A technical college needs benches on which students assemble, take apart and program a small industrial robot. The product is a SCARA training workstation: a four-axis SCARA arm on a bench, with three table-top exercises (palletising blocks, solving a tangram, placing pieces on a grid) and room to lock away the control gear and spare modules.

Students rebuild the arm every term. It must come apart with hand tools, and each arm joint must find its zero again without measuring instruments. The college's own technicians repair the station, so wearing parts should be ones they can order anywhere. Teachers rearrange the exercises between lessons. The station stands in a heated classroom and is sometimes rolled to another room through a double door 1,400 mm wide and 2,000 mm high.

| Need | Target or limit |
|---|---|
| Volume | 100 stations a year |
| Arm reach | 400 mm |
| Payload | 2 kg |
| Vertical working travel | at least 130 mm |
| Pace, stretched arm with 2 kg | quarter turn of either arm joint in 0.5 s |
| Repeatability | ±0.05 mm |
| Exercises | every workpiece within reach |
| Work surface above floor | 700 to 900 mm |
| Outside size, parked and closed | 1,400 x 1,200 mm, 1,800 mm high |
| Mass | at most 180 kg |
| Mains | 220 V, 50 Hz, 1,000 W |
| Air | 6 bar, 6 mm tube |
| Tool speed while a student teaches it | at most 250 mm/s |
| Cost to build | at most 12,000 dollars |

---

**What the lessons ask of the arm**

The hardest move is a quarter turn of the shoulder in 0.5 s with the arm stretched. The 2 kg at 0.4 m give 0.32 kg m². A forearm of about 5.3 kg at 0.3 m gives 0.5, and shaft and link about 0.13, so 0.95 kg m² in all. Speeding up for half the move and slowing down for the rest takes 4 x 1.57 / 0.5² = 25 rad/s², or 24 N m. Students will also press the tool into things, so the lift's pushing force loads every joint below it.

**Lifting the arm clear of the exercises**

The arm could stand straight on the bench. Its suction cup would then work from 114 mm below the surface to 36 mm above it, with no room for raised exercises. A column raises the arm by 258 mm, and the cup works from 144 to 294 mm above the bench. The stands are 137 and 165 mm high to suit.

The column is a steel tube, Ø70 x 4 and 240 mm long, welded between a foot and a head. With 2 kg at 400 mm it bends by 7.8 N m x 240 / (210,000 x 453,000 mm⁴), which lowers the tool by 0.008 mm. The bench under it matters more, so two 40 x 120 profiles lie under the foot's screws. After welding, the foot is faced first and then the head, so that the arm stands square.

**A bench that can be rearranged**

A drilled aluminium plate of 1,200 x 1,050 x 20 mm would weigh 68 kg, over a third of the allowance, and would fix the stands to its hole pattern. Fifteen hollow slotted planks give 30 slots at 35 mm pitch. Stands slide freely along the slots and step across them.

The frame is 40 x 40 profile, sawn and screwed. A welded steel frame would need a fixture, paint and a drilled hole for every panel. At 100 a year the cost aim favours stock profile, whose slots take nuts for doors, panels and earth wires. The floor, doors and side panels are laser-cut steel, folded where they need stiffness. Levelling castors let the station roll and then stand firm.

**Shoulder and elbow without backlash**

A planetary gearbox with 5 arcminutes of play would let the tool wander 0.58 mm at 400 mm. Strain-wave reducers at 50:1 avoid that, and their built-in crossed-roller bearings carry the arm.

- **Shoulder:** the size 17 unit, rated at 16 N m, would run above its rating in every such move. The lift's push of 160 N at 400 mm would also tilt it with 64 N m, all that its bearing bears. The size 20 unit is rated at 25 N m, and its bearing takes 91. A 400 W servo, limited to 1.49 N m, gives 1.49 x 50 x 0.75 = 56 N m at peak.
- **Elbow:** it moves only the forearm and payload, so the size 17 unit serves, with 34 N m at peak from a 200 W servo.

The base is milled from a block with 9 mm walls and a 16 mm roof. A casting would need a pattern and the same machined seats. The first link is 28 mm thick and 82 mm wide, pocketed 22 mm deep from below. The forearm plate is 13 mm thick.

For rebuilding, pilots centre each reducer and a diamond pin sets its angle. A 5 mm pin through matching holes sets the zero of shoulder and elbow.

**Lift and roll on one shaft**

A vertical carriage could carry the roll motor, but would lift its 430 g on every stroke. A hollow Ø16 shaft with both screw and spline grooves leaves both motors on the forearm.

- **Lift:** a 100 W servo drives the screw nut through 30 and 45 teeth. Its 0.32 N m x 1.5 x 2π / 0.016 m gives 188 N, about 160 after losses. Payload, shaft and tool weigh about 23 N. A brake holds the screw nut when the drives are off, and a button on the forearm frees it while the 24 V supply is on. The roll has no brake, so whether its friction keeps a loaded shaft from turning down through the nut is to be tested. A load could sink onto a hand, so the roll servo needs a brake too, and the leads and air unions above it another place.
- **Roll:** two belts, 15 to 50 and 16 to 45 teeth, reduce 9.375:1. At 4 N m the last belt pulls 4 / 0.0215 = 186 N. A 9 mm HTD belt bears 100 N, so this one is a 15 mm 3GT belt.

Turning the spline nut alone would also screw the shaft up or down, so the lift motor turns along with the roll. Both motors and the idler slide in slots to tension their belts.

**The white cover**

At this volume most tooling does not pay. The forearm cover is the exception: I estimate 137 dollars moulded, with its share of the tool, against 188 printed. It is moulded in ABS with 0.6° of draft. This estimate is still to be tested.

**Leads over a turning elbow**

One corrugated conduit arches from the back of the base to the forearm. Its upper gland sits on the elbow's axis, so elbow motion twists the leads but does not pull them. Behind each gland the bundle is tied to a steel anchor, and plugs take no load. Three cables and an air line run from the base through a gland under the bench to the cabinet.

**Control gear and stops**

Controller, safety relays, PLC and pneumatics sit on one plate that hangs under the bearers. Its top is folded into a roof against spills. A key switch chooses teaching or automatic running. In teaching, one safety relay watches the pendant's enabling switch and the controller holds the tool to 250 mm/s. Automatic running has no guard yet: one with a door switch that stops the arm must enclose it, and the mass limit leaves 10 to 30 kg for that.

Servos, reducers, belts, bearings, switchgear and fittings are bought, in common sizes. The screw-spline shaft is bought too, but its 307 mm length and tapped end are made to order, so this wearing part misses the need for parts sold anywhere. Whether a spare with each station will do is to be asked of the college.

**Building and repairing it**

The frame comes first, then planks, electrical plate, panels and column. The shoulder motor is built on its round seat and lowered into the base, and its reducer goes on from above. The forearm is built up with its drives on the bench, lowered onto the link and screwed from below; cover, conduit and tool follow. For service, five screws free the cover, which slides up the conduit once the vacuum tube is unplugged, and the edge strips pull off so that nuts can enter the slots.

**Check against the brief**

- **Volume:** suited to 100 a year; only the cover needs a mould.
- **Reach:** met, 200 + 200 = 400 mm. The controller bars the tool from zones behind the arm, where it would hit the base or its cables.
- **Payload:** missed until the second gripper is built, which is for loads that have a flat, smooth top. At 0.8 bar the 16 mm cup holds 16 N, plenty for a 0.5 N block but less than the 20 N that 2 kg weigh. The quarter turn also pulls such a load sideways, with up to 2 x √(10² + 15.8²) = 37 N, and at a friction of 0.5 that takes another 75 N of suction. So a 50 mm cup must come with the station, on a rigid holder with the same M6 stud and M5 port. It holds 157 N against these 95. At the shoulder's full 600°/s the stretched arm would need 2 x 0.4 x 10.5² / 0.5 + 20 = 196 N and fling the load off, so with 2 kg on this cup the controller must keep to the quarter turn's pace, one arm joint at a time. Like the small cup, it drops its load when the air fails, which is a hazard with 2 kg: its line needs a check valve to keep the vacuum and a second valve to let go.
- **Vertical travel:** met, 150 mm against 130.
- **Pace:** to be tested. The shoulder needs 24 N m against 25 rated. The elbow's own quarter turn takes about 0.17 kg m² x 25 = 4 N m against 16. Running the shoulder at its full 600°/s with the elbow square asks an estimated 21 N m of the elbow, above its rating and below its peak, so only for short moves.
- **Repeatability:** to be tested.
- **Workpieces in reach:** met in the basic layout. The farthest piece, an outer red block, lies √(375² + 130²) = 397 mm from the shoulder's axis, and the outer corner cups lie as far. There is no room to spare: with the left stand 50 mm further out, and the right one 120 mm further out and one slot forward, the outer red blocks, outer corner blocks and half the grid would lie too far out. Marks on the bench must show how far each stand may go.
- **Work surface:** met, 800 mm, between 700 and 900.
- **Outside size:** met without the guard, within 1,250 x 1,100 mm with the castors turned outward, and about 1,620 mm high, against 1,400 x 1,200 x 1,800. It also passes the 1,400 x 2,000 mm door. The guard must keep within the limit too, yet clear the arm, whose nose can swing 90 mm past the bench's rear edge.
- **Mass:** estimated at 150 to 170 kg without the guard. Whether the station stays inside 180 with it is open until both are weighed.
- **Mains:** 220 V. Servos and 24 V supply total 920 W before losses, which at full output would take more than the 80 W left. So the controller must cap the servos' combined power, and the draw is to be tested.
- **Air:** met, with a 6 mm inlet and a regulator set to 5 of the 6 bar.
- **Teaching speed:** to be tested.
- **Rebuilding:** hand tools suffice, with a spring balance to tension the belts. Shoulder and elbow have zero pins; how closely these restore zero is to be tested. Lift and roll have none, so for them the need is missed. They need a jig that sets the tool's height and angle under the forearm, to be tested likewise.
- **Cost:** not costed; parts and labour must be priced against the 12,000 dollars. Stock profile, laser-cut sheet and the moulded cover serve it.

The joint buffers catch an arm pushed by hand, not one at full speed. At 600°/s the arm carries 0.5 x 0.95 x 10.5² = 52 J, plus what the servo's rotor and a turning elbow add, so stronger stops have to be worked out. They may cost the shoulder some swing, but the elbow hardly any: in the basic layout the nearest corner cups lie 136 mm from the shoulder's axis, which takes 140 of its 142°.

I accept two weak spots. The idler's pulleys overhang its bearings. The lift shaft has no bellows. Spare modules have about 900 x 600 mm behind locked doors, but the cabinet floor there is flat thin sheet and dishes under heavy things, so it needs ribs.

The model that follows does not have the second gripper, the guard, the stronger stops, the roll brake, the jig, the vacuum valves, the bench marks, the floor's ribs or the controller's limits on combined power and on pace with 2 kg yet. I won't release it without them.

design.py (build123d, millimetres) builds the pieces and their assembly, and ends with product, the parts list, where each made piece names the folder of its shop programs. Its other words: bodies: what moves as one, the first standing still; joins: how the copies of a body hold; joints: a tree, each at 0 in the pose drawn; stops: copies that meet at the end of a range; couples: gears, screws, belts and cables; springs: their two ends; cables: drawn only; order: each copy with the way it comes from, and how far; show: about six seconds of the product at work; yearly: how many are made in a year; spec: the ratings, loads, sizes and flows of such a product; drives: what moves each axis; tools: tool points with their payload; unit: two parts of one bought reducer or screw. Part 1 of 5:

FILE: design.py
"""SCARA training workstation: a four-axis arm of 400 mm reach on a slotted bench with three task stands."""
import math
from collections import defaultdict
from functools import cache

from build123d import *


# ---- Cabinet frame
BAR, BAR_CORE, BAR_TAP = 40, 6.8, 24  # 40 x 40 profile, its core hole, depth of the M8 end threads
BAR_SLOT = (8.2, 4.5, 20, 8.3, 12.2, 12.2)  # slot 8: mouth, lip, cavity, upright depth, floor, depth
FRAME_W, FRAME_D, FRAME_H, FRAME_Z = 1100, 1020, 680, 100
CROSS_L, SIDE_L, OPENING_H = FRAME_W - 2 * BAR, FRAME_D - 2 * BAR, FRAME_H - 2 * BAR
POST_X, POST_Y = (FRAME_W - BAR) / 2, (FRAME_D - BAR) / 2
LOW_Z, HIGH_Z, MID_Z = FRAME_Z + BAR / 2, FRAME_Z + FRAME_H - BAR / 2, FRAME_Z + FRAME_H / 2
KEY_HOLE, KEY_DEPTH = 13.5, 29  # way in for the end screws
TIE_L, TIE_W, TIE_T, TIE_TAB = 36, 16, 2.5, 3  # clamp plate under each end screw
BEARERS_Y, BEARER_H, BEARER_WAY = (140, 350), 120, 11  # two 40 x 120 beams under the column, and the way in for their plank screws
BEARER_Z, BEARER_SEAT = FRAME_Z + FRAME_H - BEARER_H, BAR - BAR_SLOT[5]  # those screws bear under the top core
NEAR_BOLT_X, CROSS_BOLT_X = 120, 450  # plank screws beside the column and near the ends

# ---- Slotted top
PLANK_L, PLANK_T, PLANKS, SLOT_PITCH, PLANK_GAP = 1200, 20, 15, 35, 0.6  # the gaps take up the profile's tolerance
PLANK_PITCH = 2 * SLOT_PITCH
PLANK_W = PLANK_PITCH - PLANK_GAP
PLANK_SLOT = (8.2, 2.1, 17, 5.5, 8, 10.6)
PLANKS_Y = [(k - (PLANKS - 1) / 2) * PLANK_PITCH for k in range(PLANKS)]
CROSS_PLANKS_Y = (-POST_Y, *BEARERS_Y, POST_Y)  # these planks lie on a cross rail and are screwed to it
SIDE_PLANKS_Y = [y for y in PLANKS_Y if y not in CROSS_PLANKS_Y]
TOP_Z = FRAME_Z + FRAME_H + PLANK_T
WAY_X, WAY_Y, WAY_L, WAY_W, WAY_R = 270, 420, 140, 54, 6  # cable opening
ENTRY_L, ENTRY_W, ENTRY_T, ENTRY_SCREW, ENTRY_GLAND_X = 190, 66, 1.5, 82, -41  # plate under the opening
ENTRY_LEADS = [(11, (-8.5, -8.5)), (9, (-8.5, 8.5)), (8, (8.5, 8.5)), (6, (8.5, -8.5))]  # power, encoders, signals and air in its gland
STRIP_LIP, STRIP_WALL, STRIP_GRIP = 6, 1.5, 0.15

# ---- Castors
SHOE, SHOE_T, SHOE_R = 138, 10, 4  # corner plate
CASTOR_IN, CASTOR_BOLTS, CASTOR_H = (76, 52), 70, FRAME_Z - SHOE_T  # swivel axis from the frame's corner
SHOE_SCREWS = [(BAR / 2, BAR / 2), (124, BAR / 2), (BAR / 2, 124)]  # from the same corner
CASTOR_TRAIL, CASTOR_WHEEL = 59, 56

# ---- Panels and doors
THIN, FLOOR_T, GEAR_T = 1.2, 1.5, 2
FLANGE, SHEET_PLAY, FLOOR_LAP, FLOOR_SCREW = 20, 1, (35, 8), 250  # sheets lie on the rails and stand clear of the posts
PANEL_W, PANEL_H, PANEL_FLANGE_H = SIDE_L - 2 * SHEET_PLAY, FRAME_H - 4, OPENING_H - 6
PANEL_LAP_W = PANEL_W - 6 * THIN  # between the reliefs of the flanges
PANEL_SCREWS = [(x, z - MID_Z) for x in (-400, -130, 130, 400) for z in (LOW_Z, HIGH_Z)]
DOOR_W, DOOR_H, DOOR_DEEP, DOOR_X = 506, 596, 15, 255
WINDOW_W, WINDOW_H, WINDOW_R, WINDOW_X = 328, 415, 28, -3
PANE_LAP, PANE_T, PANE_HOLE = 18, 4, 11  # the holes leave the pane room to expand
PANE_SLEEVE, PANE_PAD, PANE_WASHER = (6, 8, 6), (8, 16, 2.5), (4.3, 16, 1.2)  # bore, outside, length; the rubber pad is squeezed to 2 and holds the pane with 1 MPa
STUDS = [(WINDOW_X + i * WINDOW_W / 2, j * WINDOW_H / 2) for i in (-1, 1) for j in (-1, 1)]
HINGE_W, HINGE_H, HINGE_T, HINGE_X, HINGE_Y, HINGE_HOLE, HINGE_PITCH = 50, 56, 4.5, -258, 226, 17, 18
HINGE_ROWS = (-HINGE_PITCH, 0, HINGE_PITCH)
NUT_STRIP_W, NUT_STRIP_L, NUT_STRIP_T, NUT_STRIP_SET = 16, 54, 5, HINGE_PITCH / 2  # in the post's slot behind each hinge
DOOR_NUTS = [(HINGE_X + HINGE_HOLE, j * HINGE_Y + y) for j in (-1, 1) for y in HINGE_ROWS]
LOCK_AT, LOCK_CUT, LOCK_SPINDLE = (215, -7), (26, 78), 24
CATCH_X, CATCH_HOLE = 60, 18
SHOOT_AT, SHOOT_D, SHOOT_THROW, SHOOT_BASE, SHOOT_STUDS = (228, 240), 7.5, 14, 3, [(-14, -5), (14, 28)]  # bolts of the plain door
HAT_X, HAT_L, HAT_W, HAT_CROWN, HAT_DEEP = -210, 500, 46, 18, 12  # stiffener beside the hinges

# ---- Things on the right side panel: along the panel toward the front, and up from its middle
CRADLE_AT, CRADLE_W, CRADLE_H, CRADLE_DEEP, CRADLE_LIP, CRADLE_HOLE = (205, 20), 257, 220, 54, 30, (70, 210)
HOOK_AT, HOOK_W, HOOK_H, HOOK_DEEP, HOOK_HOLES, COIL_R = (-130, 199), 30, 65, 50, [(0, 32), (0, 54)], 125  # for the pendant's lead
ISOLATOR_AT, ISOLATOR_HOLE = (295, -68), 35
ISOLATOR_WAY, ISOLATOR_RECESS = 20, 6
MODE_AT, MODE_NOTCH, MODE_DEEP = (190, -30), (3.2, 12.95), 70  # key switch for teach and automatic
INLET_AT, INLET_CUT, AIR_AT, LEAD_AT, EARTH_AT = (-300, -160), (27.5, 47.5), (-380, -160), (-170, -160), (-240, 70)
EYE_Z = 724

# ---- Electrical plate: across to the left, and up from the frame's middle
GEAR_W, GEAR_HOLE_X, GEAR_HOLE_IN, GEAR_LOW, GEAR_ROOF, GEAR_DRIP = 860, 400, 18, -285, 260, 15
GEAR_Y, GEAR_HIGH = BEARERS_Y[0] - GEAR_HOLE_IN, BEARER_Z - MID_Z
STAY_W, STAY_L, STAY_H, STAY_HOLES, STAY_SLOT = 30, 36, 50, (22, 35), 4  # angles between plate and floor; their slots lie so far out and up
RAIL_AT, RAIL_L, RAIL_SCREWS = (50, 85), 720, (-345, -115, 115, 345)
CONTROLLER_AT, CONTROLLER_HOLES = (-200, -170), [(i * 160, j * 80) for i in (-1, 1) for j in (-1, 1)]
AIR_UNITS_X, AIR_UNITS_Y, AIR_HOLE = (70, 170, 260, 340), -170, 24  # regulator, valve, ejector, vacuum switch
CONTROLLER_EARTH = (-130, 70, 152)  # bare pad of its earth screw
GEAR_EARTHS = [(-390, y) for y in (20, 70, 120, 170)]  # from the inlet, to the right panel, to the frame, to the earth terminals

# ---- Earthing
WASHER_T, CONTACT_T, LUG_T, LUG_END = 0.5, 1, 0.8, (17, 0, 2.3)
DOOR_EARTH, DOOR_BOND_X, SIDE_EARTH, BASE_EARTH, BRACKET_EARTH = (-225, 265), 400, (250, 250), (0, 75), 78
CORNER_BOND, EARTH_FLANGE = (440, 400), 9  # wires across the frame's corners; seat of the earth studs

# ---- Column
ROBOT_X, ROBOT_Y = -38, 245
FOOT_W, FOOT_D, FOOT_R, FOOT_T, FOOT_SLOT, FOOT_SLOT_W = 220, 206, 3, 10, (54, 91), 7.5
FOOT_SINK_D, FOOT_SINK = 14, 5  # counterbores under the slots' outer ends, in which the fixture's screws lie clear of the face mill
TUBE_D, TUBE_WALL, TUBE_L, HEAD_T = 70, 4, 240, 8
HEAD_W = 148  # a little narrower than the base's feet, so that the vise takes it
TUBE_SPIGOT, TUBE_SPIGOT_L, TUBE_HOLE = 66, 5, 66.3
LOOP_Z, LOOP_H, LOOP_OUT, LOOP_T = 103, 30, 9, 3  # loop for a cable tie
CLAMP_X, CLAMP_Y, SLOT_W, CLAMP_WASHER = 78, 2.5 * SLOT_PITCH, 7, 1.6  # screws of column and stands in the table's slots

# ---- Stands
STAND_W, WIDE_W, STAND_D, STAND_R, STAND_T = 275, 290, 200, 1, 10
LEG, LEG_CORE, LEG_TAP, SHORT_LEG, LONG_LEG = 20, 4.2, 14, 117, 145
LEG_SLOT = (5.2, 1.8, 11, 3.5, 5.6, 6.2)
LONG_SLOT, SHORT_SLOT_X, SHORT_SLOT = (72, 98), 109, (58, 75)
HANDLE_X, HANDLE_L, HANDLE_H, HANDLE_D = 127, 100, 53, 8
LEFT_STAND, MIDDLE_STAND, RIGHT_STAND = (-322, 175), (-21, -70), (223, 210)
BLOCK_W, BLOCK_D, BLOCK_T, BLOCKS_AT = 54, 40, 12, (-118, -80)
WHITE_W, WHITE_D, WHITE_T, NEST_WALL, NEST_DEEP = 56, 50, 15, 4, 3
TAN, TAN_T, TRAY_DEEP, TRAY_R = 32, 10, 5, 3.5  # short side of the tangram's small triangle
TRAY_POCKETS = [(-51, -3, 136, 152), (75, -8, 94, 110)]  # middle, width, depth
GRID_W, GRID_CELL, GRID_CELLS, GRID_LINE, GRID_SCREW, GRID_TAP = 176, 22.5, 7, 1, 60, 7.1
GRID_DEEP = GRID_LINE / 2  # the lines are 90 degree vees
CORNER_W, CORNER_H, CORNER_AT, CUP_D, CUP_PITCH, CUP_DEEP = 45, 27, (115, 43), 18, 21, 8
CORNER_SCREWS, CORNER_SINK = [(0, -18.5), (0, 18.5)], 3.5

# ---- Button box
BOX_AT, BOX_W, BOX_D, BOX_FRONT, BOX_H, BOX_SLOPE, BOX_T = (-399, -450), 180, 130, 32, 67, 23, 1.5
BOX_KNEE = (BOX_H - BOX_FRONT) / math.tan(math.radians(BOX_SLOPE))
BUTTON_PITCH, BUTTON_ROWS, BUTTON_HOLE, STOP_HOLE = 42, (40, 72), 19.2, 22.3
BOX_FOOT, BOX_SLOT_IN, BOX_SLOT, BOX_SCREWS_Y = 16, 9.5, (14, 104), (-402.5, -367.5)
BOX_WAY, BOX_WAY_Y = 14, -350  # hole under the box for its cable

# ---- Arm: lengths and pose
LINK_L, FORE_L = 200, 200
SHOULDER_POSE, ELBOW_POSE, AHEAD = -115, 72.5, -90
SHOULDER_RANGE, ELBOW_RANGE, LIFT_RANGE, LEAD = 132, 142, (-119.5, 46), 16  # the lift from pad to pad; the controller keeps it to the 150 from -117 to 33
FIT, PILOT_FIT, LEAD_IN = 0.04, 0.02, 0.5  # play of pilots, and of the servos' and reducers' own, taken off the shaft; chamfer at seats
DOWEL_D, DOWEL_L, DOWEL_SLIP, ZERO_D = 4, 10, 4.02, 5  # a dowel clocks each flange of the arm; a pin through the zero holes masters a joint
DOWEL_PRESS = 3.97  # reamed hole that grips the dowel's shank, so that its head keeps its angle
DOWEL_HEAD, DOWEL_LAND, DOWEL_RELIEF = 3.98, 1, 30  # the dowel's head is a diamond: its diameter, the width of its two lands and the angle of its flats
SHOULDER_ZERO, ELBOW_ZERO = (48, 30), -51.5  # on the link and on the forearm's lug

# ---- Base, from the shoulder axis and the underside of its feet
BASE_Z = TOP_Z + FOOT_T + TUBE_L + HEAD_T
BASE_W, BASE_H, BASE_FRONT, BASE_BACK, BASE_WALL, BASE_ROOF, BASE_CORNER = 116, 120, -56.5, 110, 9, 16, 11
FEET_W, FEET_T, RELIEF = 150, 10, 3
ROOF_DRILLED = BASE_ROOF + BASE_CORNER / 2  # holes in the roof run on through the room's corners
BOLT_X, BOLT_WASHER = 66.5, 2
BASE_BOLTS = [(x, y) for x in (-BOLT_X, BOLT_X) for y in (-44, 92)]
BASE_DOWELS = [(-BOLT_X, 24), (BOLT_X, 24)]
LID_T, LID_TAP, LID_SCREWS = 1.5, 8, [(0, 6.5)] + [(x, z) for x in (-54, 54) for z in (6.5, 53, 107)]
SEAT_D, SEAT_T, SEAT_WAY, SEAT_PCD, SEAT_SINK, REDUCER_SEAT = 100, 10, 81, 90, 4.5, 3.5
GLAND_Y, GLAND_H = 88, 37
SOCKETS, SOCKET_D, PLUG_L = [(-30, 28), (0, 28), (30, 28)], 20, 52  # power, encoders, signals
BASE_AIR, BATTERY_AT, BOARD_AT = (36, 54), (32, 84), (-31, 73)
BOARD_W, BOARD_H, BOARD_T, BOARD_HOLES, BOARD_OFF = 30, 50, 1.6, [(0, -21), (0, 21)], 8
CELL_D, CELL_L, CELL_OFF, CLIP_TAP = 14.5, 25, 17, 8  # ER14250
BOARD_PLUGS = {"supply": (-4, -13, 6), "brake": (-4, -6.5, 4), "button": (-4, 0, 5), "encoders": (2, 6.5, 3), "cell": (2, 13, 2)}  # first pin and poles
PLUG_PITCH = 2  # JST PH
SHOULDER_STOP_R, SHOULDER_BUFFER_ANGLE, STOP_SPACER, BUFFER_STUD = 60, 148, 10, 10  # met 2 degrees past the range

# ---- Servo flanges: square, pilot, pilot's height, bolt circle, flange thickness, screw, shaft length
FLANGE_60, FLANGE_40 = (60, 50, 3, 70, 7, 5, 30), (40, 30, 2.5, 46, 5, 4, 25)
SERVO_400, SERVO_200, SERVO_100 = (FLANGE_60, 14, 69), (FLANGE_60, 11, 52), (FLANGE_40, 8, 50)  # flange, shaft, stator length
ENCODER_L, BRAKE_L, SHAFT_FLAT = 18, 32, 0.5
END_SCREW, END_TAP = {14: 5, 11: 4}, 12  # thread in the end of the larger shafts
ADAPTER_D, ADAPTER_T, ADAPTER_BORE, ADAPTER_SEAT = 80, 5, 44, 3.5  # ring under each 60 mm flange, and the depth of its seat for the pilot

# ---- Strain wave units, sizes 20 and 17, from the mounting face toward the output
SIZE_20 = dict(flange=93, pcd=82, screw=5, pilot=56, teeth=51, bearing=72, race=58, length=30, out_pcd=32, out_n=8, out_screw=6, out_dowel=49, spigot=14, ring=58, collar=32, neck=18, hub_pcd=25)
SIZE_17 = dict(flange=79, pcd=71, screw=4, pilot=50, teeth=43.2, bearing=63, race=50, length=28, out_pcd=27, out_n=6, out_screw=5, out_dowel=41, spigot=11, ring=53, collar=30, neck=15, hub_pcd=22)
RING_T, PILOT_H, RATIO, DOWEL_ANGLE = 8, 3, 50, 15
HUB_Z, HUB_SET_Z, HUB_FLOOR = (-6, 2, 9), -2, 2  # ends of the collar and of the wave generator; the floor that sits on the shaft's end

# ---- First link and forearm plate
LINK_Z, LINK_R, LINK_T, ELBOW_GAP = BASE_Z + 139, 41, 28, 10
SHOULDER_POCKET = BASE_Z + BASE_H + SIZE_20["length"] - LINK_Z
ELBOW_POCKET = SIZE_17["length"] - ELBOW_GAP
LINK_POCKETS, LINK_POCKET, LINK_POCKET_DEEP = [(106, -19), (106, 19)], (72, 30, 7), 22
ELBOW_STOP_R, ELBOW_BUFFER_ANGLE, BUFFER_TAP, LINK_STOP_TAP = 50, 160, 12, 13  # met 1 degree past the range
ELBOW_R, NOSE_R, FORE_T, LUG_L, LUG_W = 44.5, 38, 13, 58, 36
NOTCH_W, NOTCH_X, NOTCH_R, NOTCH_TAP = 12, FORE_L + 35.5, 2.2, 7
TONGUE_W, TONGUE_T = 7.4, 2.3

# ---- Lift and roll drives, heights from the underside of the forearm plate
PITCH, PITCH_LINE, BELT_BACK, FLANK, TIP_R = 3, 0.38, 0.8, 10, 0.3
# Width of a belt, then radius and depth of the pulley's groove and of the belt's tooth. HTD 3M x 9 bears 100 N of pull; the roll's
# last stage, which pulls 93 N at 2 N m and 186 N at 4 N m, is 3GT x 15 and bears about 300 N.
HTD_9, GT_15 = (9, (0.92, 1.28), (0.86, 1.2)), (15, (0.9, 1.2), (0.85, 1.14))
BELT_PLAY, LOW_BELT_Z, HIGH_BELT_Z = 1, 30, 44.5
NUT_TEETH, LIFT_TEETH, WHEEL_TEETH, PINION_TEETH, IDLER_TEETH = 45, 30, 50, 15, 16
LIFT_BELT, ROLL_BELT, FIRST_BELT = 75, 98, 65  # teeth of 225-3M, 294-3GT and 195-3M
NUT_D, NUT_FLANGE, NUT_FLANGE_T, NUT_PCD, NUT_SPIGOT, NUT_PULLEY_PCD = 48, 64, 6, 56, 21, 29  # rotary nuts 1616
LONG_BOLT_ANGLES, SHORT_BOLT_ANGLES = (30, 90, -30, -90), (150, -150)
SPLINE_FACE, SCREW_FACE = 9, -8.5  # the nuts' pulley faces, from their flanges
PULLEY_T, ROLL_PULLEY_T, PULLEY_GRIP = 10.5, 16, 6.5  # the pulleys on screw nut and spline nut, and what lies under their screws' heads
HOUSING_H, HOUSING_RING, HOUSING_CUT = 39, 7, -8
DECK_POST, POST_D, DECK_T, DECK_X, DECK_Y, DECK_WAY, DECK_ROW = 38, 10, 8, (33, 164), 32, (42, 18.5), 26
DECK_Z = FORE_T + DECK_POST
SLED_L, SLED_W, SLED_T, SLED_HOLE, SLED_TRAVEL = 42, 63, 5, 12, 6
SLED_WASHER = (4.1, 7, 1.2)  # spring washer under the small servos' screws, whose tips then stay clear of the deck
IDLER_L, IDLER_BOSS, IDLER_H, IDLER_FOOT, IDLER_LIP, IDLER_HOLE, IDLER_TRAVEL, IDLER_KEEP, KEEPER_T = 28, 32, 35, 5, 1.5, 6.5, 3, 14.5, 0.8
BEARING_6900, SPACER_D, SPACER_BORE, SLEEVE_D, SLEEVE_BORE, KEEPER_TAP = (10, 22, 6), 21.8, 19.5, 12.5, 10.1, 8
SPACER_L = IDLER_H - IDLER_LIP - 2 * BEARING_6900[2]
IDLER_SHAFT_L, IDLER_HEAD, IDLER_TIP, IDLER_FLAT = 79.5, (SLEEVE_D, 2), (8, 25), 8  # the tip carries the pinion
IDLER_FLATS = [(IDLER_TIP[0], 3), (BEARING_6900[0], 39)]  # the diameter under each set screw, and its flat's middle from the shaft's lower end
WHEEL_FACE, WHEEL_HUB, WHEEL_BOSS, WHEEL_SET_Z = 10.5, (22, 18.5), (SLEEVE_D, 21.25), 14.5  # diameter and end of hub and boss

# ---- Harness bracket and cover
BRACKET_T, BRACKET_TOP, BRACKET_LAP, BRACKET_X, BRACKET_HOLES_X = 2, 174, 30, (-32, 120), (80, 121)
FITTINGS, RELEASE_X = [(42, -10), (42, 10)], 110
COVER_SCREWS = [(-24, -12), (-24, 12), (96, -20), (96, 20)]
COVER_H, COVER_WALL, COVER_EDGE, DRAFT = 165, 2.5, 4, 0.6
COVER_BACK = [(104, 165), (165, 154.5), (205, 133.5), (241, 76)]  # the roof, from where it leaves the flat top
TURRET_TOP, TURRET_D, TURRET_TAPER, TURRET_BLEND = 195, 36, 7.5, 6

# ---- Conduit, and the anchors to which its leads are tied behind each gland
CONDUIT_D, CONDUIT_BORE, CONDUIT_WALL, RIB_PITCH, RIB_W, RIBS = 28.5, 23, 0.5, 4, 2.4, 20
GLAND_STOP, GLAND_CLAW = 10, 0.5  # the conduit's end in its gland, and how far the claws reach behind a rib
BUNDLE_D, LEAD_CIRCLE, STRAP_W, STRAP_T, STRAP_PLAY = 16.5, 12, 7.6, 1.6, 1  # nine leads round the air line, and their cable tie
ANCHOR_T, ANCHOR_BRIDGE, BASE_TIE_Z, FORE_TIE_Z = 2, 10, 91, 154.5  # the tie goes round the bridge between two slots
BASE_ANCHOR_W, BASE_ANCHOR_L, BASE_ANCHOR_H, BASE_ANCHOR_SCREWS = 40, 25, 20, [(-12, 63), (12, 63)]
FORE_ANCHOR_Z, FORE_ANCHOR_H, FORE_ANCHOR_END, FORE_ANCHOR_X = 153, 17, 30, (9, 22)

# ---- Shaft and tool, heights from the shaft's lower end
SHAFT_D, SHAFT_BORE, SHAFT_L, SHAFT_Z = 16, 11, 307, -103
COLLAR_D, COLLAR_T, COLLAR_SCREW, COLLAR_Z, SLIT, PAD_T = 26, 8, (10.5, 3.5), 27, 1.5, 3
CAP_T, CAP_THREAD, CAP_PITCH, CAP_STUD, CAP_RELIEF, CAP_KEY, CAP_BORE, SHAFT_TAP = 4, 12, 1, 12, (10.5, 1.5), 6, 6.2, 14  # upper stop
TOOL_D, TOOL_CLAMP_T, TOOL_PLATE_T, TOOL_SCREW, TOOL_PCD = 42, 13, 10, (13.5, 7), 31.5
SPIGOT_PLAY = 0.1
HOLDER_D, HOLDER_NECK, HOLDER_L, HOLDER_HEAD, HOLDER_STUD, PORT_Z, PORT_THREAD = 14, 9, 27, 13, 8, -6.5, 3.2
STEM_D, STEM_L, STEM_KNOB, STEM_FLANGE, STEM_NIPPLE, STEM_BORE = 6, 24, (9, 10), (13, 2), (5, 5), 2.5
STEM_BARB, STEM_NECK, STEM_GUIDE, STEM_COLLAR, STEM_STROKE = 6, 2, 8.5, (7, 1.5), 10  # the barb keeps the cup, the collar keeps the stem
SPRING_D, SPRING_WIRE, SPRING_L = 6.6, 0.5, 16  # 23 long when free: 2.8 N at rest, 6.8 N pushed home
CUP_LIP, CUP_RIM, CUP_BODY, CUP_H = 16, 18, 11, 10

# ---- Cut edges that a hand meets
EDGE_BREAK, SHEET_BREAK = 0.4, 0.3  # chamfer on plates and blocks; what is milled off doors, side panels and cradle. Small cut pieces are tumbled

UP = (Align.CENTER, Align.CENTER, Align.MIN)
CUT = Mode.SUBTRACT
CENTRE = [(0, 0)]
COARSE = {2.5: 0.45, 3: 0.5, 4: 0.7, 5: 0.8, 6: 1, 8: 1.25}
CLEAR = {2.5: 2.9, 3: 3.4, 4: 4.5, 5: 5.5, 6: 6.6, 8: 9}
SINK = {4: 9.2, 5: 11.4, 8: 18.2}  # countersinks for ISO 10642
COUNTERBORE = {2.5: 5, 3: 6, 4: 7.5, 5: 9, 6: 11}
CLINCH = {4: (5.4, 7.9), 5: (6.4, 8.7)}  # hole and body of self-clinching nuts


# ================================================================ Features
def ring_of(d, count, start=0):
    return at_angles(d, [start + k * 360 / count for k in range(count)])


def at_angles(d, angles):
    return [(d / 2 * math.cos(math.radians(a)), d / 2 * math.sin(math.radians(a))) for a in angles]


def corners(x, y):
    return [(i * x, j * y) for i in (-1, 1) for j in (-1, 1)]


def shifted(points, x, y=0):
    return [(u + x, v + y) for u, v in points]


def boss(d, z0, z1, points=CENTRE, plane=Plane.XY, mode=Mode.ADD):
    with Locations(*[plane.location * Pos(x, y, min(z0, z1)) for x, y in points]):
        Cylinder(d / 2, abs(z1 - z0), align=UP, mode=mode)


def hole(d, z0, z1, points=CENTRE, plane=Plane.XY):
    boss(d, z0, z1, points, plane, CUT)


def block(x0, x1, y0, y1, z0, z1, mode=Mode.ADD):
    with Locations(((x0 + x1) / 2, (y0 + y1) / 2, (z0 + z1) / 2)):
        Box(abs(x1 - x0), abs(y1 - y0), abs(z1 - z0), mode=mode)


def tapped(size, face, way, depth, points=CENTRE, plane=Plane.XY):
    """A blind thread from the face, up (1) or down (-1), with its core hole three pitches deeper."""
    hole(size, face, face + way * depth, points, plane)
    hole(size - COARSE[size], face, face + way * (depth + 3 * COARSE[size]), points, plane)


def sunk(d, depth, face, way, points=CENTRE):
    """A 90 degree cone of diameter d in the face: a countersink or a lead-in."""
    with Locations(*[Location((x, y, face), (0 if way > 0 else 180, 0, 0)) for x, y in points]):
        Cone(d / 2, d / 2 - depth, depth, align=UP, mode=CUT)


def countersunk(size, face, way, through, points):
    hole(CLEAR[size], face, face + way * through, points)
    sunk(SINK[size], (SINK[size] - size) / 2, face, way, points)


def counterbored(size, face, way, depth, through, points):
    hole(CLEAR[size], face, face + way * through, points)
    hole(COUNTERBORE[size], face, face + way * depth, points)


def seat(d, face, way, depth, points=CENTRE):
    """A bored seat with its lead-in."""
    hole(d, face, face + way * depth, points)
    sunk(d + 2 * LEAD_IN, 2 * LEAD_IN, face, way, points)


def outline(points, plane=Plane.XY):
    with BuildSketch(plane) as sketch:
        with BuildLine():
            Polyline(*points, close=True)
        make_face()
    return sketch.sketch


def turned(points, mode=Mode.ADD):
    """Revolves an outline of (radius, z) about z."""
    revolve(outline(points, Plane.XZ), Axis.Z, mode=mode)


def rounded_box(w, d, r, z0, z1, points=CENTRE, mode=Mode.ADD):
    with BuildSketch(Plane.XY.offset(z0)) as sketch:
        with Locations(*points):
            RectangleRounded(w, d, r)
    extrude(sketch.sketch, amount=z1 - z0, mode=mode)


def slots(width, length, angle, points, z0, z1):
    """Slotted holes; length is between the centres of their ends."""
    with BuildSketch(Plane.XY.offset(z0)) as sketch:
        with Locations(*points):
            SlotCenterToCenter(length, width, rotation=angle)
    extrude(sketch.sketch, amount=z1 - z0, mode=CUT)


def break_edges(plate, width=EDGE_BREAK):
    """Chamfers all that has been cut so far in the plate's top and underside."""
    levels = plate.edges().group_by(Axis.Z)
    chamfer(levels[0] + levels[-1], width)


def hexagon(flats, z0, z1, mode=Mode.ADD, rotation=0):
    with BuildSketch(Plane.XY.offset(z0)) as sketch:
        RegularPolygon(flats / 2, 6, major_radius=False, rotation=rotation)
    extrude(sketch.sketch, amount=z1 - z0, mode=mode)


def folded(points, t, plane):
    """Section of a bent strip. The points are its outside; the metal lies to their left, with inside radii of one thickness."""
    ways = [(Vector(*b) - Vector(*a)).normalized() for a, b in zip(points, points[1:])]
    lefts = [Vector(-w.Y, w.X) for w in ways]
    mitres = [lefts[0], *[(a + b) / (1 + a.dot(b)) for a, b in zip(lefts, lefts[1:])], lefts[-1]]
    outer = [Vector(*p) for p in points]
    inner = [p + m * t for p, m in zip(outer, mitres)]
    with BuildSketch(plane) as sketch:
        with BuildLine():
            Polyline(*outer, *inner[::-1], close=True)
        make_face()
        for k, (a, b) in enumerate(zip(ways, ways[1:]), 1):
            radii = (2 * t, t) if a.cross(b).Z > 0 else (t, 2 * t)
            for corner, r in zip((outer[k], inner[k]), radii):
                fillet(sketch.vertices().sort_by_distance(corner)[0], r)
    return sketch.sketch


def pan(w, h, t, side_flange, end_flange):
    """A sheet pan on z = 0 with flanges up at x = +-w/2 and y = +-h/2, and relieved corners."""
    relief = 3 * t
    extrude(folded([(-w / 2, side_flange), (-w / 2, 0), (w / 2, 0), (w / 2, side_flange)], t, Plane.XZ), amount=h / 2 - relief, both=True)
    extrude(folded([(-h / 2, end_flange), (-h / 2, 0), (h / 2, 0), (h / 2, end_flange)], t, Plane.YZ), amount=w / 2 - relief, both=True)


def t_slot(mouth, lip, cavity, upright, floor, depth):
    """Outline of a T-slot in a face that lies along y and looks along +x."""
    half = [(1, mouth / 2), (-lip, mouth / 2), (-lip, cavity / 2), (-upright, cavity / 2), (-depth, floor / 2)]
    return half + [(x, -y) for x, y in half[::-1]]


def pitch_radius(teeth):
    return teeth * PITCH / (2 * math.pi)


def belt_centres(belt, first, second):
    """Distance between two pulleys that a belt of so many teeth fits."""
    r1, r2, span = pitch_radius(first), pitch_radius(second), belt * PITCH / 3
    for _ in range(20):
        lean = math.asin((r2 - r1) / span)
        span = (belt * PITCH - math.pi * (r1 + r2) - 2 * lean * (r2 - r1)) / (2 * math.cos(lean))
    return span


@cache
def tooth_form(radius, depth):
    """A round-ended tooth or groove that reaches along -x from the land."""
    lean, past = math.radians(FLANK), 0.4
    x, y = radius - depth - radius * math.sin(lean), radius * math.cos(lean)
    mouth = y + (past - x) * math.tan(lean)
    with BuildSketch() as form:
        with BuildLine():
            ThreePointArc((x, y), (-depth, 0), (x, -y))
            Polyline((x, y), (past, mouth), (past, -mouth), (x, -y))
        make_face()
    return form.sketch


@cache
def pulley_section(teeth, belt=HTD_9):
    """Toothed bar for the belt."""
    rim = pitch_radius(teeth) - PITCH_LINE
    with BuildSketch() as section:
        Circle(rim)
        with PolarLocations(rim, teeth):
            add(tooth_form(*belt[1]), mode=CUT)
        fillet(section.vertices().filter_by(lambda v: math.hypot(v.X, v.Y) > rim - 0.01), TIP_R)
    return section.sketch


def toothed(teeth, z0, z1, belt=HTD_9):
    extrude(Plane.XY.offset(z0) * pulley_section(teeth, belt), amount=z1 - z0, dir=(0, 0, 1))


def ring_dowel(unit, hand=1):
    """Place of the dowel in a reducer's flange; hand is -1 on the piece that the reducer hangs from."""
    return at_angles(unit["pcd"], [hand * DOWEL_ANGLE])


def output_dowel(unit, hand=1):
    return at_angles(unit["out_dowel"], [hand * 180 / unit["out_n"]])


LIFT_X = FORE_L - belt_centres(LIFT_BELT, LIFT_TEETH, NUT_TEETH)
IDLER_X = FORE_L - belt_centres(ROLL_BELT, IDLER_TEETH, NUT_TEETH)
ROLL_X = IDLER_X - belt_centres(FIRST_BELT, PINION_TEETH, WHEEL_TEETH)
DECK_POSTS = [(x, j * DECK_ROW) for x in (ROLL_X, LIFT_X) for j in (-1, 1)]
SLED_SCREWS, IDLER_SCREWS = corners(SLED_HOLE, DECK_ROW), corners(IDLER_HOLE, DECK_ROW)
DECK_THREADS = shifted(SLED_SCREWS, ROLL_X) + shifted(IDLER_SCREWS, IDLER_X) + shifted(SLED_SCREWS, LIFT_X)
BIG_SERVO_HOLES, SMALL_SERVO_HOLES = ring_of(FLANGE_60[3], 4, 45), ring_of(FLANGE_40[3], 2, 45)
SHOULDER_BUFFERS = at_angles(2 * SHOULDER_STOP_R, (AHEAD + SHOULDER_BUFFER_ANGLE, AHEAD - SHOULDER_BUFFER_ANGLE))
ELBOW_BUFFERS = shifted(at_angles(2 * ELBOW_STOP_R, (ELBOW_BUFFER_ANGLE, -ELBOW_BUFFER_ANGLE)), LINK_L)
SEAT_SCREWS, SEAT_DOWEL = ring_of(SEAT_PCD, 6, 30), at_angles(SEAT_PCD, [-DOWEL_ANGLE])
BASE_ZERO = [(SHOULDER_ZERO[1], -SHOULDER_ZERO[0])]  # under the link's hole when the link points ahead
PLANK_BOLTS_X = [i * x for x in (NEAR_BOLT_X, CROSS_BOLT_X) for i in (-1, 1)]
TOOL_BOLTS = at_angles(TOOL_PCD, (90, 180, 270))
ALONG_X = Plane.YZ  # holes along +x, placed by (y, z)
ALONG_Y = Plane.XZ  # holes along -y, placed by (x, z)


# ================================================================ Frame and top
@cache
def bar_section():
    with BuildSketch() as section:
        RectangleRounded(BAR, BAR, 2)
        with PolarLocations(BAR / 2, 4):
            Polygon(*t_slot(*BAR_SLOT), align=None, mode=CUT)
        with GridLocations(30, 30, 2, 2):
            Rectangle(6.4, 6.4, mode=CUT)  # corner chambers
        Circle(BAR_CORE / 2, mode=CUT)
    return section.sketch


def rail(length, section):
    extrude(section, amount=length)
    hole(8, 0, BAR_TAP)
    hole(8, length - BAR_TAP, length)


@cache
def make_post():
    with BuildPart() as post:
        extrude(bar_section(), amount=FRAME_H)
        ends = [(0, BAR / 2), (0, FRAME_H - BAR / 2)]
        hole(KEY_HOLE, BAR / 2, BAR / 2 - KEY_DEPTH, ends, ALONG_X)
        hole(KEY_HOLE, BAR / 2, BAR / 2 - KEY_DEPTH, ends, ALONG_Y)
        hole(8, 0, BAR / 2)  # thread for the castor plate
    return post.part


@cache
def make_low_cross_rail():
    with BuildPart() as bar:
        rail(CROSS_L, bar_section())
    return bar.part


@cache
def make_top_cross_rail():
    with BuildPart() as bar:
        rail(CROSS_L, bar_section())
        hole(CLEAR[6], -BAR / 2, BAR / 2, [(0, CROSS_L / 2 + x) for x in PLANK_BOLTS_X], ALONG_Y)
    return bar.part


@cache
def bearer_section():
    """40 x 120 profile, from the middle of its top core"""
    cores, low = [(0, -k * BAR) for k in range(BEARER_H // BAR)], BAR / 2 - BEARER_H
    chamber = [(6.1, 12.2), (10, 8.2), (17.5, 8.2), (17.5, -8.2), (10, -8.2), (6.1, -12.2)]
    with BuildSketch() as section:
        with Locations((0, low + BEARER_H / 2)):
            RectangleRounded(BAR, BEARER_H, 2)
            with GridLocations(30, BEARER_H - 10, 2, 2):
                Rectangle(6.4, 6.4, mode=CUT)
            with GridLocations(1, BAR, 1, 2):
                Polygon(*[(-x, y) for x, y in chamber], *chamber[::-1], align=None, mode=CUT)
        sides = [Location((i * BAR / 2, y), 90 - 90 * i) for _, y in cores for i in (-1, 1)]
        with Locations(Location((0, BAR / 2), 90), Location((0, low), -90), *sides):
            Polygon(*t_slot(*BAR_SLOT), align=None, mode=CUT)
        with Locations(*cores):
            Circle(BAR_CORE / 2, mode=CUT)
    return section.sketch


@cache
def make_bearer():
    with BuildPart() as bar:
        rail(CROSS_L, bearer_section())
        places = [(0, CROSS_L / 2 + x) for x in PLANK_BOLTS_X]
        hole(CLEAR[6], -BAR / 2, BAR / 2, places, ALONG_Y)
        hole(BEARER_WAY, BAR / 2, BEARER_H - BAR / 2, places, ALONG_Y)
    return bar.part


@cache
def make_low_side_rail():
    with BuildPart() as bar:
        rail(SIDE_L, bar_section())
    return bar.part


@cache
def make_top_side_rail():
    with BuildPart() as bar:
        rail(SIDE_L, bar_section())
        hole(CLEAR[6], -BAR / 2, BAR / 2, [(0, SIDE_L / 2 + y) for y in SIDE_PLANKS_Y], ALONG_Y)
        hole(KEY_HOLE, BAR / 2, BAR / 2 - KEY_DEPTH, [(0, SIDE_L / 2 + y) for y in BEARERS_Y], ALONG_X)
    return bar.part


@cache
def plank_section():
    """Two slots on top, one underneath, and a groove in each edge."""
    with BuildSketch() as section:
        RectangleRounded(PLANK_W, PLANK_T, 1)
        with Locations(*[Location((i * SLOT_PITCH / 2, PLANK_T / 2), 90) for i in (-1, 1)], Location((0, -PLANK_T / 2), -90)):
            Polygon(*t_slot(*PLANK_SLOT), align=None, mode=CUT)
        with GridLocations(PLANK_W, 1, 2, 1):
            Rectangle(6, 4, mode=CUT)
        Polygon((-6.8, 8), (-6.8, 3.6), (-5.8, 2.4), (5.8, 2.4), (6.8, 3.6), (6.8, 8), align=None, mode=CUT)  # chambers
        Polygon((11, -8), (33, -8), (33, -4), (30, -4), (30, -2.8), (11, -2.8), align=None, mode=CUT)
        Polygon((-11, -2.8), (-30, -2.8), (-30, -4), (-33, -4), (-33, -8), (-11, -8), align=None, mode=CUT)
    return section.sketch


@cache
def make_plank():
    with BuildPart() as plank:
        extrude(Plane.YZ * plank_section(), amount=PLANK_L / 2, both=True)
    return plank.part


@cache
def make_cable_plank():
    with BuildPart() as plank:
        add(make_plank())
        rounded_box(WAY_L, WAY_W, WAY_R, -PLANK_T, PLANK_T, [(WAY_X, 0)], CUT)
        with BuildSketch(Plane.XY.offset(PLANK_T / 2)) as rim:
            with Locations((WAY_X, 0)):
                RectangleRounded(WAY_L + 2 * EDGE_BREAK, WAY_W + 2 * EDGE_BREAK, WAY_R + EDGE_BREAK)
        extrude(rim.sketch, amount=-2 * EDGE_BREAK, taper=45, mode=CUT)
    return plank.part


ENTRY_SCREWS = [(i * ENTRY_SCREW, 0) for i in (-1, 1)]


@cache
def make_entry_plate():
    """Shuts the cable opening from below and carries the gland that takes a pull on the robot's cables"""
    with BuildPart() as plate:
        rounded_box(ENTRY_L, ENTRY_W, 4, 0, ENTRY_T)
        hole(40.5, 0, ENTRY_T, [(ENTRY_GLAND_X, 0)])
        hole(CLEAR[5], 0, ENTRY_T, ENTRY_SCREWS)
    return plate.part


@cache
def make_box_plank():
    with BuildPart() as plank:
        add(make_plank())
        hole(BOX_WAY, -PLANK_T, PLANK_T, [(BOX_AT[0], 0)])
    return plank.part


@cache
def strip_section():
    """A channel whose lips spring onto the planks' ends; it pulls off to let nuts into the slots."""
    inside, outside = PLANK_T / 2 + 0.05, PLANK_T / 2 + STRIP_WALL
    half = [(STRIP_WALL, outside - 0.7), (STRIP_WALL - 0.7, outside), (-STRIP_LIP, outside - STRIP_GRIP), (-STRIP_LIP, PLANK_T / 2 - STRIP_GRIP), (0, inside)]
    return outline(half + [(x, -y) for x, y in half[::-1]])


@cache
def make_edge_strip():
    with BuildPart() as strip:
        extrude(strip_section(), amount=PLANKS * PLANK_PITCH / 2, both=True)
    return strip.part


def castor_plate(hand):
    """The frame's corner is at the origin; the plate reaches along hand * x and along y."""
    rounded_box(SHOE, SHOE, SHOE_R, 0, SHOE_T, [(hand * SHOE / 2, SHOE / 2)])
    hole(8, 0, SHOE_T, shifted(corners(CASTOR_BOLTS / 2, CASTOR_BOLTS / 2), hand * CASTOR_IN[0], CASTOR_IN[1]))
    countersunk(8, 0, 1, SHOE_T, [(hand * x, y) for x, y in SHOE_SCREWS[:1]])
    countersunk(5, 0, 1, SHOE_T, [(hand * x, y) for x, y in SHOE_SCREWS[1:]])


@cache
def make_left_castor_plate():
    with BuildPart() as plate:
        castor_plate(1)
    return plate.part


@cache
def make_right_castor_plate():
    with BuildPart() as plate:
        castor_plate(-1)
    return plate.part


# ================================================================ Panels and doors
@cache
def make_left_panel():
    """Screwed onto the outside of both side rails, which it braces; its flanges reach in beside the posts"""
    with BuildPart() as panel:
        extrude(folded([(-PANEL_W / 2, FLANGE), (-PANEL_W / 2, 0), (PANEL_W / 2, 0), (PANEL_W / 2, FLANGE)], THIN, Plane.XZ), amount=PANEL_FLANGE_H / 2, both=True)
        block(-PANEL_LAP_W / 2, PANEL_LAP_W / 2, -PANEL_H / 2, PANEL_H / 2, 0, THIN)
        hole(CLEAR[5], 0, THIN, PANEL_SCREWS)
    return panel.part


CRADLE_NUTS = [(CRADLE_AT[0] + i * CRADLE_HOLE[0], CRADLE_AT[1] + CRADLE_HOLE[1]) for i in (-1, 1)]
HOOK_NUTS = shifted(HOOK_HOLES, *HOOK_AT)
ISOLATOR_SCREWS = [(ISOLATOR_AT[0], ISOLATOR_AT[1] + j * ISOLATOR_HOLE) for j in (-1, 1)]


@cache
def make_right_panel():
    with BuildPart() as panel:
        add(make_left_panel())
        hole(CLINCH[5][0], 0, THIN, CRADLE_NUTS + HOOK_NUTS)
        hole(CLEAR[4], 0, THIN, ISOLATOR_SCREWS)
        hole(ISOLATOR_WAY, 0, THIN, [ISOLATOR_AT])
        hole(SOCKET_D + 0.3, 0, THIN, [LEAD_AT])
        hole(12.2, 0, THIN, [AIR_AT])
        hole(STOP_HOLE, 0, THIN, [MODE_AT])  # with its notch, to IEC 60947-5-1
        with Locations(MODE_AT):
            block(-MODE_NOTCH[0] / 2, MODE_NOTCH[0] / 2, 0, MODE_NOTCH[1], 0, THIN, CUT)
        rounded_box(*INLET_CUT, 1, 0, THIN, [INLET_AT], CUT)  # for an IEC 60320 C14 inlet
    return panel.part


FLOOR_SCREWS = corners(POST_X, FLOOR_SCREW)
FLOOR_NUTS = [(i * GEAR_HOLE_X, GEAR_Y + GEAR_T + STAY_HOLES[0]) for i in (-1, 1)]


@cache
def make_floor():
    """Lies on the four low rails, notched for the posts"""
    with BuildPart() as floor:
        rounded_box(CROSS_L + 2 * FLOOR_LAP[0], SIDE_L - 2 * SHEET_PLAY, 2, 0, FLOOR_T)
        rounded_box(CROSS_L - 2 * SHEET_PLAY, SIDE_L + 2 * FLOOR_LAP[1], 2, 0, FLOOR_T)
        hole(CLEAR[5], 0, FLOOR_T, FLOOR_SCREWS)
        hole(CLINCH[5][0], 0, FLOOR_T, FLOOR_NUTS)
    return floor.part


STAY_SCREWS = [(i * GEAR_HOLE_X, FRAME_Z + BAR + FLOOR_T + STAY_HOLES[1] - MID_Z) for i in (-1, 1)]
GEAR_THREADS = ([(RAIL_AT[0] + x, RAIL_AT[1]) for x in RAIL_SCREWS] + shifted(CONTROLLER_HOLES, *CONTROLLER_AT)
                + [(x, AIR_UNITS_Y + j * AIR_HOLE) for x in AIR_UNITS_X for j in (-1, 1)] + GEAR_EARTHS + STAY_SCREWS)


@cache
def make_electrical_plate():
    """Hangs under both bearers by its top flange, a roof that keeps what is spilt on the table off the switchgear"""
    section = [(GEAR_LOW, GEAR_T - FLANGE), (GEAR_LOW, 0), (GEAR_HIGH, 0), (GEAR_HIGH, GEAR_ROOF), (GEAR_HIGH - GEAR_DRIP, GEAR_ROOF)]
    with BuildPart() as plate:
        extrude(folded(section, GEAR_T, Plane.YZ), amount=GEAR_W / 2, both=True)
        hole(CLEAR[5], -GEAR_HIGH, GEAR_T - GEAR_HIGH, [(i * GEAR_HOLE_X, y - GEAR_Y) for i in (-1, 1) for y in BEARERS_Y], ALONG_Y)
        hole(CLINCH[4][0], 0, GEAR_T, GEAR_THREADS)
    return plate.part


@cache
def make_plate_stay():
    """Steadies the electrical plate's foot; its slots take up the frame's tolerances"""
    with BuildPart() as stay:
        extrude(folded([(0, STAY_H), (0, 0), (STAY_L, 0)], GEAR_T, Plane.YZ), amount=STAY_W / 2, both=True)
        slots(CLEAR[5], STAY_SLOT, 90, [(0, STAY_HOLES[0])], 0, GEAR_T)
        with BuildSketch(ALONG_Y):
            with Locations((0, STAY_HOLES[1])):
                SlotCenterToCenter(STAY_SLOT, CLEAR[4], rotation=90)
        extrude(amount=-GEAR_T, mode=CUT)
    return stay.part

@cache
def make_plain_door():
    """The outside is z = 0; the hinges are at -x."""
    with BuildPart() as door:
        pan(DOOR_W, DOOR_H, THIN, DOOR_DEEP, DOOR_DEEP)
        rounded_box(WINDOW_W, WINDOW_H, WINDOW_R, 0, THIN, [(WINDOW_X, 0)], CUT)
        hole(CLINCH[5][0], 0, THIN, DOOR_NUTS)
    return door.part


@cache
def make_lock_door():
    with BuildPart() as door:
        add(make_plain_door())
        rounded_box(LOCK_CUT[0] + 0.4, LOCK_CUT[1] + 0.4, 1, 0, THIN, [LOCK_AT], CUT)
    return door.part


@cache
def make_door_stiffener():
    """A hat that closes a box with the door's skin and keeps it from twisting"""
    half = [(HAT_CROWN / 2, HAT_DEEP), (HAT_CROWN / 2, 0), (HAT_W / 2, 0)]
    with BuildPart() as hat:
        extrude(folded([(-x, z) for x, z in half[::-1]] + half, THIN, Plane.XZ), amount=HAT_L / 2, both=True)
    return hat.part


@cache
def make_window():
    with BuildPart() as pane:
        rounded_box(WINDOW_W + 2 * PANE_LAP, WINDOW_H + 2 * PANE_LAP, 10, 0, PANE_T, [(WINDOW_X, 0)])
        hole(PANE_HOLE, 0, PANE_T, STUDS)
    return pane.part


NUT_STRIP_THREADS = [(0, y) for y in HINGE_ROWS]


@cache
def make_nut_strip():
    """Takes a hinge's three screws. Its set screw bears on the slot's floor and keeps it at its height until the door is hung"""
    with BuildPart() as strip:
        Box(NUT_STRIP_W, NUT_STRIP_L, NUT_STRIP_T, align=UP)
        hole(5, 0, NUT_STRIP_T, NUT_STRIP_THREADS)
        hole(4, 0, NUT_STRIP_T, [(0, NUT_STRIP_SET)])
    return strip.part


CRADLE_RELIEF, CRADLE_SCREWS = 3 * BOX_T, [(i * CRADLE_HOLE[0], CRADLE_HOLE[1]) for i in (-1, 1)]


@cache
def make_pendant_cradle():
    """A pocket with a tab at each end; its back lies on z = 0, its shelf on y = 0"""
    relief, end = CRADLE_RELIEF, CRADLE_W / 2
    with BuildPart() as cradle:
        extrude(folded([(CRADLE_LIP, CRADLE_DEEP), (0, CRADLE_DEEP), (0, 0), (CRADLE_H, 0)], BOX_T, Plane.YZ), amount=end - relief, both=True)
        extrude(folded([(-end, CRADLE_LIP), (-end, 0), (end, 0), (end, CRADLE_LIP)], BOX_T, Plane.XY.offset(CRADLE_DEEP / 2)), amount=CRADLE_DEEP / 2 - relief, both=True)
        hole(CLEAR[5], 0, BOX_T, CRADLE_SCREWS)
    return cradle.part


@cache
def make_lead_hook():
    """Takes the coils of the pendant's lead"""
    with BuildPart() as hook:
        extrude(folded([(CRADLE_LIP, HOOK_DEEP), (0, HOOK_DEEP), (0, 0), (HOOK_H, 0)], BOX_T, Plane.YZ), amount=HOOK_W / 2, both=True)
        hole(CLEAR[5], 0, BOX_T, HOOK_HOLES)
    return hook.part


# ================================================================ Column
@cache
def make_column_foot():
    with BuildPart() as foot:
        rounded_box(FOOT_W, FOOT_D, FOOT_R, 0, FOOT_T)
        slots(FOOT_SLOT_W, FOOT_SLOT[1] - FOOT_SLOT[0], 0, corners(sum(FOOT_SLOT) / 2, CLAMP_Y), 0, FOOT_T)
        chamfer(foot.edges().group_by(Axis.Z)[-1] + foot.faces().sort_by(Axis.Z)[0].outer_wire().edges(), EDGE_BREAK)
        hole(TUBE_HOLE, 0, FOOT_T)
        hole(FOOT_SINK_D, 0, FOOT_SINK, corners(FOOT_SLOT[1], CLAMP_Y))
    return foot.part


@cache
def make_column_tube():
    with BuildPart() as tube:
        boss(TUBE_D, 0, TUBE_L)
        boss(TUBE_SPIGOT, -TUBE_SPIGOT_L, TUBE_L + TUBE_SPIGOT_L)  # centres it in foot and head
        chamfer(tube.edges().group_by(Axis.Z)[0] + tube.edges().group_by(Axis.Z)[-1], LEAD_IN)
        hole(TUBE_D - 2 * TUBE_WALL, -TUBE_SPIGOT_L, TUBE_L + TUBE_SPIGOT_L)
    return tube.part


@cache
def make_cable_loop():
    """Lies flat; its ends, at x = 0, stand on the column."""
    with BuildPart() as loop:
        block(0, LOOP_OUT, 0, LOOP_H, 0, LOOP_T)
        block(0, LOOP_OUT - LOOP_T, LOOP_T, LOOP_H - LOOP_T, 0, LOOP_T, CUT)
        fillet(loop.edges().filter_by(Axis.Z).filter_by(lambda e: e.center().X > 1), 1)
    return loop.part


@cache
def make_column_head():
    with BuildPart() as head:
        rounded_box(HEAD_W, BASE_BACK - BASE_FRONT, 3, 0, HEAD_T, [(0, (BASE_BACK + BASE_FRONT) / 2)])
        hole(8, 0, HEAD_T, BASE_BOLTS)
        hole(6, 0, HEAD_T, BASE_DOWELS)
        hole(TUBE_HOLE, 0, HEAD_T)
    return head.part


# ================================================================ Stands and workpieces
def leg_places(width):
    return corners((width - LEG) / 2, (STAND_D - LEG) / 2)


HANDLE_SCREWS = corners(HANDLE_X, HANDLE_L / 2)
GRID_SCREWS = corners(GRID_SCREW, GRID_SCREW)
CORNER_THREADS = [p for place in corners(*CORNER_AT) for p in shifted(CORNER_SCREWS, *place)]


def stand_plate(plate, width):
    rounded_box(width, STAND_D, STAND_R, 0, STAND_T)
    slots(SLOT_W, LONG_SLOT[1] - LONG_SLOT[0], 0, corners(sum(LONG_SLOT) / 2, CLAMP_Y), 0, STAND_T)
    slots(SLOT_W, SHORT_SLOT[1] - SHORT_SLOT[0], 90, corners(SHORT_SLOT_X, sum(SHORT_SLOT) / 2), 0, STAND_T)
    break_edges(plate)
    countersunk(5, 0, 1, STAND_T, leg_places(width))
    countersunk(4, 0, 1, STAND_T, HANDLE_SCREWS)


@cache
def make_stand_plate():
    with BuildPart() as plate:
        stand_plate(plate, STAND_W)
    return plate.part


@cache
def make_wide_stand_plate():
    with BuildPart() as plate:
        stand_plate(plate, WIDE_W)
    return plate.part


@cache
def leg_section():
    with BuildSketch() as section:
        RectangleRounded(LEG, LEG, 1)
        with PolarLocations(LEG / 2, 4):
            Polygon(*t_slot(*LEG_SLOT), align=None, mode=CUT)
        Circle(LEG_CORE / 2, mode=CUT)
    return section.sketch


def leg(length):
    extrude(leg_section(), amount=length)
    hole(5, 0, LEG_TAP)
    hole(5, length - LEG_TAP, length)


@cache
def make_short_leg():
    with BuildPart() as bar:
        leg(SHORT_LEG)
    return bar.part


@cache
def make_long_leg():
    with BuildPart() as bar:
        leg(LONG_LEG)
    return bar.part


def tray(plate, width, pockets=()):
    rounded_box(width, STAND_D, STAND_R, 0, STAND_T)
    for x, y, w, d in pockets:
        rounded_box(w, d, TRAY_R, STAND_T - TRAY_DEEP, STAND_T, [(x, y)], CUT)
    break_edges(plate)
    countersunk(5, STAND_T, -1, STAND_T, leg_places(width))


@cache
def make_block_tray():
    with BuildPart() as plate:
        tray(plate, WIDE_W)
    return plate.part


@cache
def make_tangram_tray():
    with BuildPart() as plate:
        tray(plate, STAND_W, TRAY_POCKETS)
    return plate.part


@cache
def make_grid_tray():
    with BuildPart() as plate:
        tray(plate, STAND_W)
        countersunk(4, 0, 1, STAND_T, GRID_SCREWS)
        hole(3, 0, STAND_T, CORNER_THREADS)
    return plate.part


GRID_LINES = [(k - GRID_CELLS / 2) * GRID_CELL for k in range(GRID_CELLS + 1)]


@cache
def make_grid_plate():
    with BuildPart() as plate:
        rounded_box(GRID_W, GRID_W, STAND_R, 0, STAND_T)
        break_edges(plate)
        with BuildSketch(Plane.XZ, Plane.YZ) as vees:
            with Locations(*[(c, STAND_T) for c in GRID_LINES]):
                RegularPolygon(GRID_DEEP, 4)
        extrude(vees.sketch, amount=GRID_W / 2, both=True, mode=CUT)
        tapped(4, 0, 1, GRID_TAP, GRID_SCREWS)
    return plate.part


@cache
def make_corner_block():
    with BuildPart() as corner:
        block(-CORNER_W / 2, CORNER_W / 2, -CORNER_W / 2, CORNER_W / 2, 0, CORNER_H)
        hole(CUP_D, CORNER_H - CUP_DEEP, CORNER_H, corners(CUP_PITCH / 2, CUP_PITCH / 2))
        counterbored(3, CORNER_H, -1, CORNER_SINK, CORNER_H, CORNER_SCREWS)
    return corner.part


@cache
def make_red_block():
    with BuildPart() as brick:
        rounded_box(BLOCK_W - 0.6, BLOCK_D - 0.6, 1, 0, BLOCK_T)
    return brick.part


@cache
def make_blue_block():
    with BuildPart() as brick:
        rounded_box(BLOCK_W / 2 - 0.6, BLOCK_D - 0.6, 1, 0, BLOCK_T)
    return brick.part


@cache
def make_white_block():
    with BuildPart() as brick:
        rounded_box(WHITE_W, WHITE_D, 1, 0, WHITE_T)
    return brick.part


@cache
def make_nest_block():
    with BuildPart() as nest:
        add(make_white_block())
        rounded_box(WHITE_W - 2 * NEST_WALL, WHITE_D - 2 * NEST_WALL, TRAY_R, WHITE_T - NEST_DEEP, WHITE_T, mode=CUT)
    return nest.part


def tan(points):
    with BuildSketch() as shape:
        Polygon(*points, align=None)
        fillet(shape.vertices(), 0.5)
    extrude(shape.sketch, amount=TAN_T)


@cache
def make_large_triangle():
    with BuildPart() as piece:
        tan([(0, 0), (2 * TAN, 0), (0, 2 * TAN)])
    return piece.part


@cache
def make_medium_triangle():
    side = math.hypot(TAN, TAN)
    with BuildPart() as piece:
        tan([(0, 0), (side, 0), (0, side)])
    return piece.part


@cache
def make_small_triangle():
    with BuildPart() as piece:
        tan([(0, 0), (TAN, 0), (0, TAN)])
    return piece.part


@cache
def make_square():
    with BuildPart() as piece:
        tan([(0, 0), (TAN, 0), (TAN, TAN), (0, TAN)])
    return piece.part


@cache
def make_parallelogram():
    with BuildPart() as piece:
        tan([(TAN, 0), (2 * TAN, 0), (TAN, TAN), (0, TAN)])
    return piece.part


# ================================================================ Button box, from the middle of its lower front edge
BOX_SIDE = [(BOX_D, 0), (BOX_D, BOX_H), (BOX_KNEE, BOX_H), (0, BOX_FRONT), (0, 0)]
BOX_FACE = Plane(Pos(0, 0, BOX_FRONT) * Rot(BOX_SLOPE, 0, 0))
PLAIN_BUTTONS = [((k - 1.5) * BUTTON_PITCH, BUTTON_ROWS[0]) for k in range(4)]
GREEN_BUTTON, RED_BUTTON, STOP_BUTTON = [((k - 1) * BUTTON_PITCH, BUTTON_ROWS[1]) for k in range(3)]


@cache
def make_box_hood():
    with BuildPart() as hood:
        extrude(folded(BOX_SIDE, BOX_T, Plane.YZ), amount=BOX_W / 2 - BOX_T, both=True)
        hole(BUTTON_HOLE, -BOX_T - 0.2, 1, PLAIN_BUTTONS + [GREEN_BUTTON, RED_BUTTON], BOX_FACE)
        hole(STOP_HOLE, -BOX_T - 0.2, 1, [STOP_BUTTON], BOX_FACE)
    return hood.part


@cache
def make_right_box_cheek():
    """Its inside is x = 0; the foot turns outward."""
    with BuildPart() as cheek:
        extrude(folded([(0, BOX_H), (0, 0), (BOX_FOOT + BOX_T, 0)], BOX_T, Plane.XZ), amount=-BOX_D)
        with BuildSketch(Plane.YZ) as side:
            Polygon(*BOX_SIDE, align=None)
            fillet(side.vertices().filter_by(lambda v: v.Y > 0), 2 * BOX_T)
        extrude(amount=2 * BOX_FOOT, mode=Mode.INTERSECT)
        slots(CLEAR[5], BOX_SLOT[1] - BOX_SLOT[0], 90, [(BOX_T + BOX_SLOT_IN, sum(BOX_SLOT) / 2)], 0, BOX_T)
    return cheek.part


@cache
def make_left_box_cheek():
    with BuildPart() as cheek:
        add(make_right_box_cheek())
        mirror(about=Plane.YZ, mode=Mode.REPLACE)
    return cheek.part


# ================================================================ Base and shoulder
@cache
def base_room():
    """The room for the servo, open at both ends"""
    with BuildSketch(ALONG_Y.offset(-BASE_BACK)) as room:
        with Locations((0, (FEET_T + BASE_H - BASE_ROOF) / 2)):
            RectangleRounded(BASE_W - 2 * BASE_WALL, BASE_H - BASE_ROOF - FEET_T, BASE_CORNER)
    return room.sketch
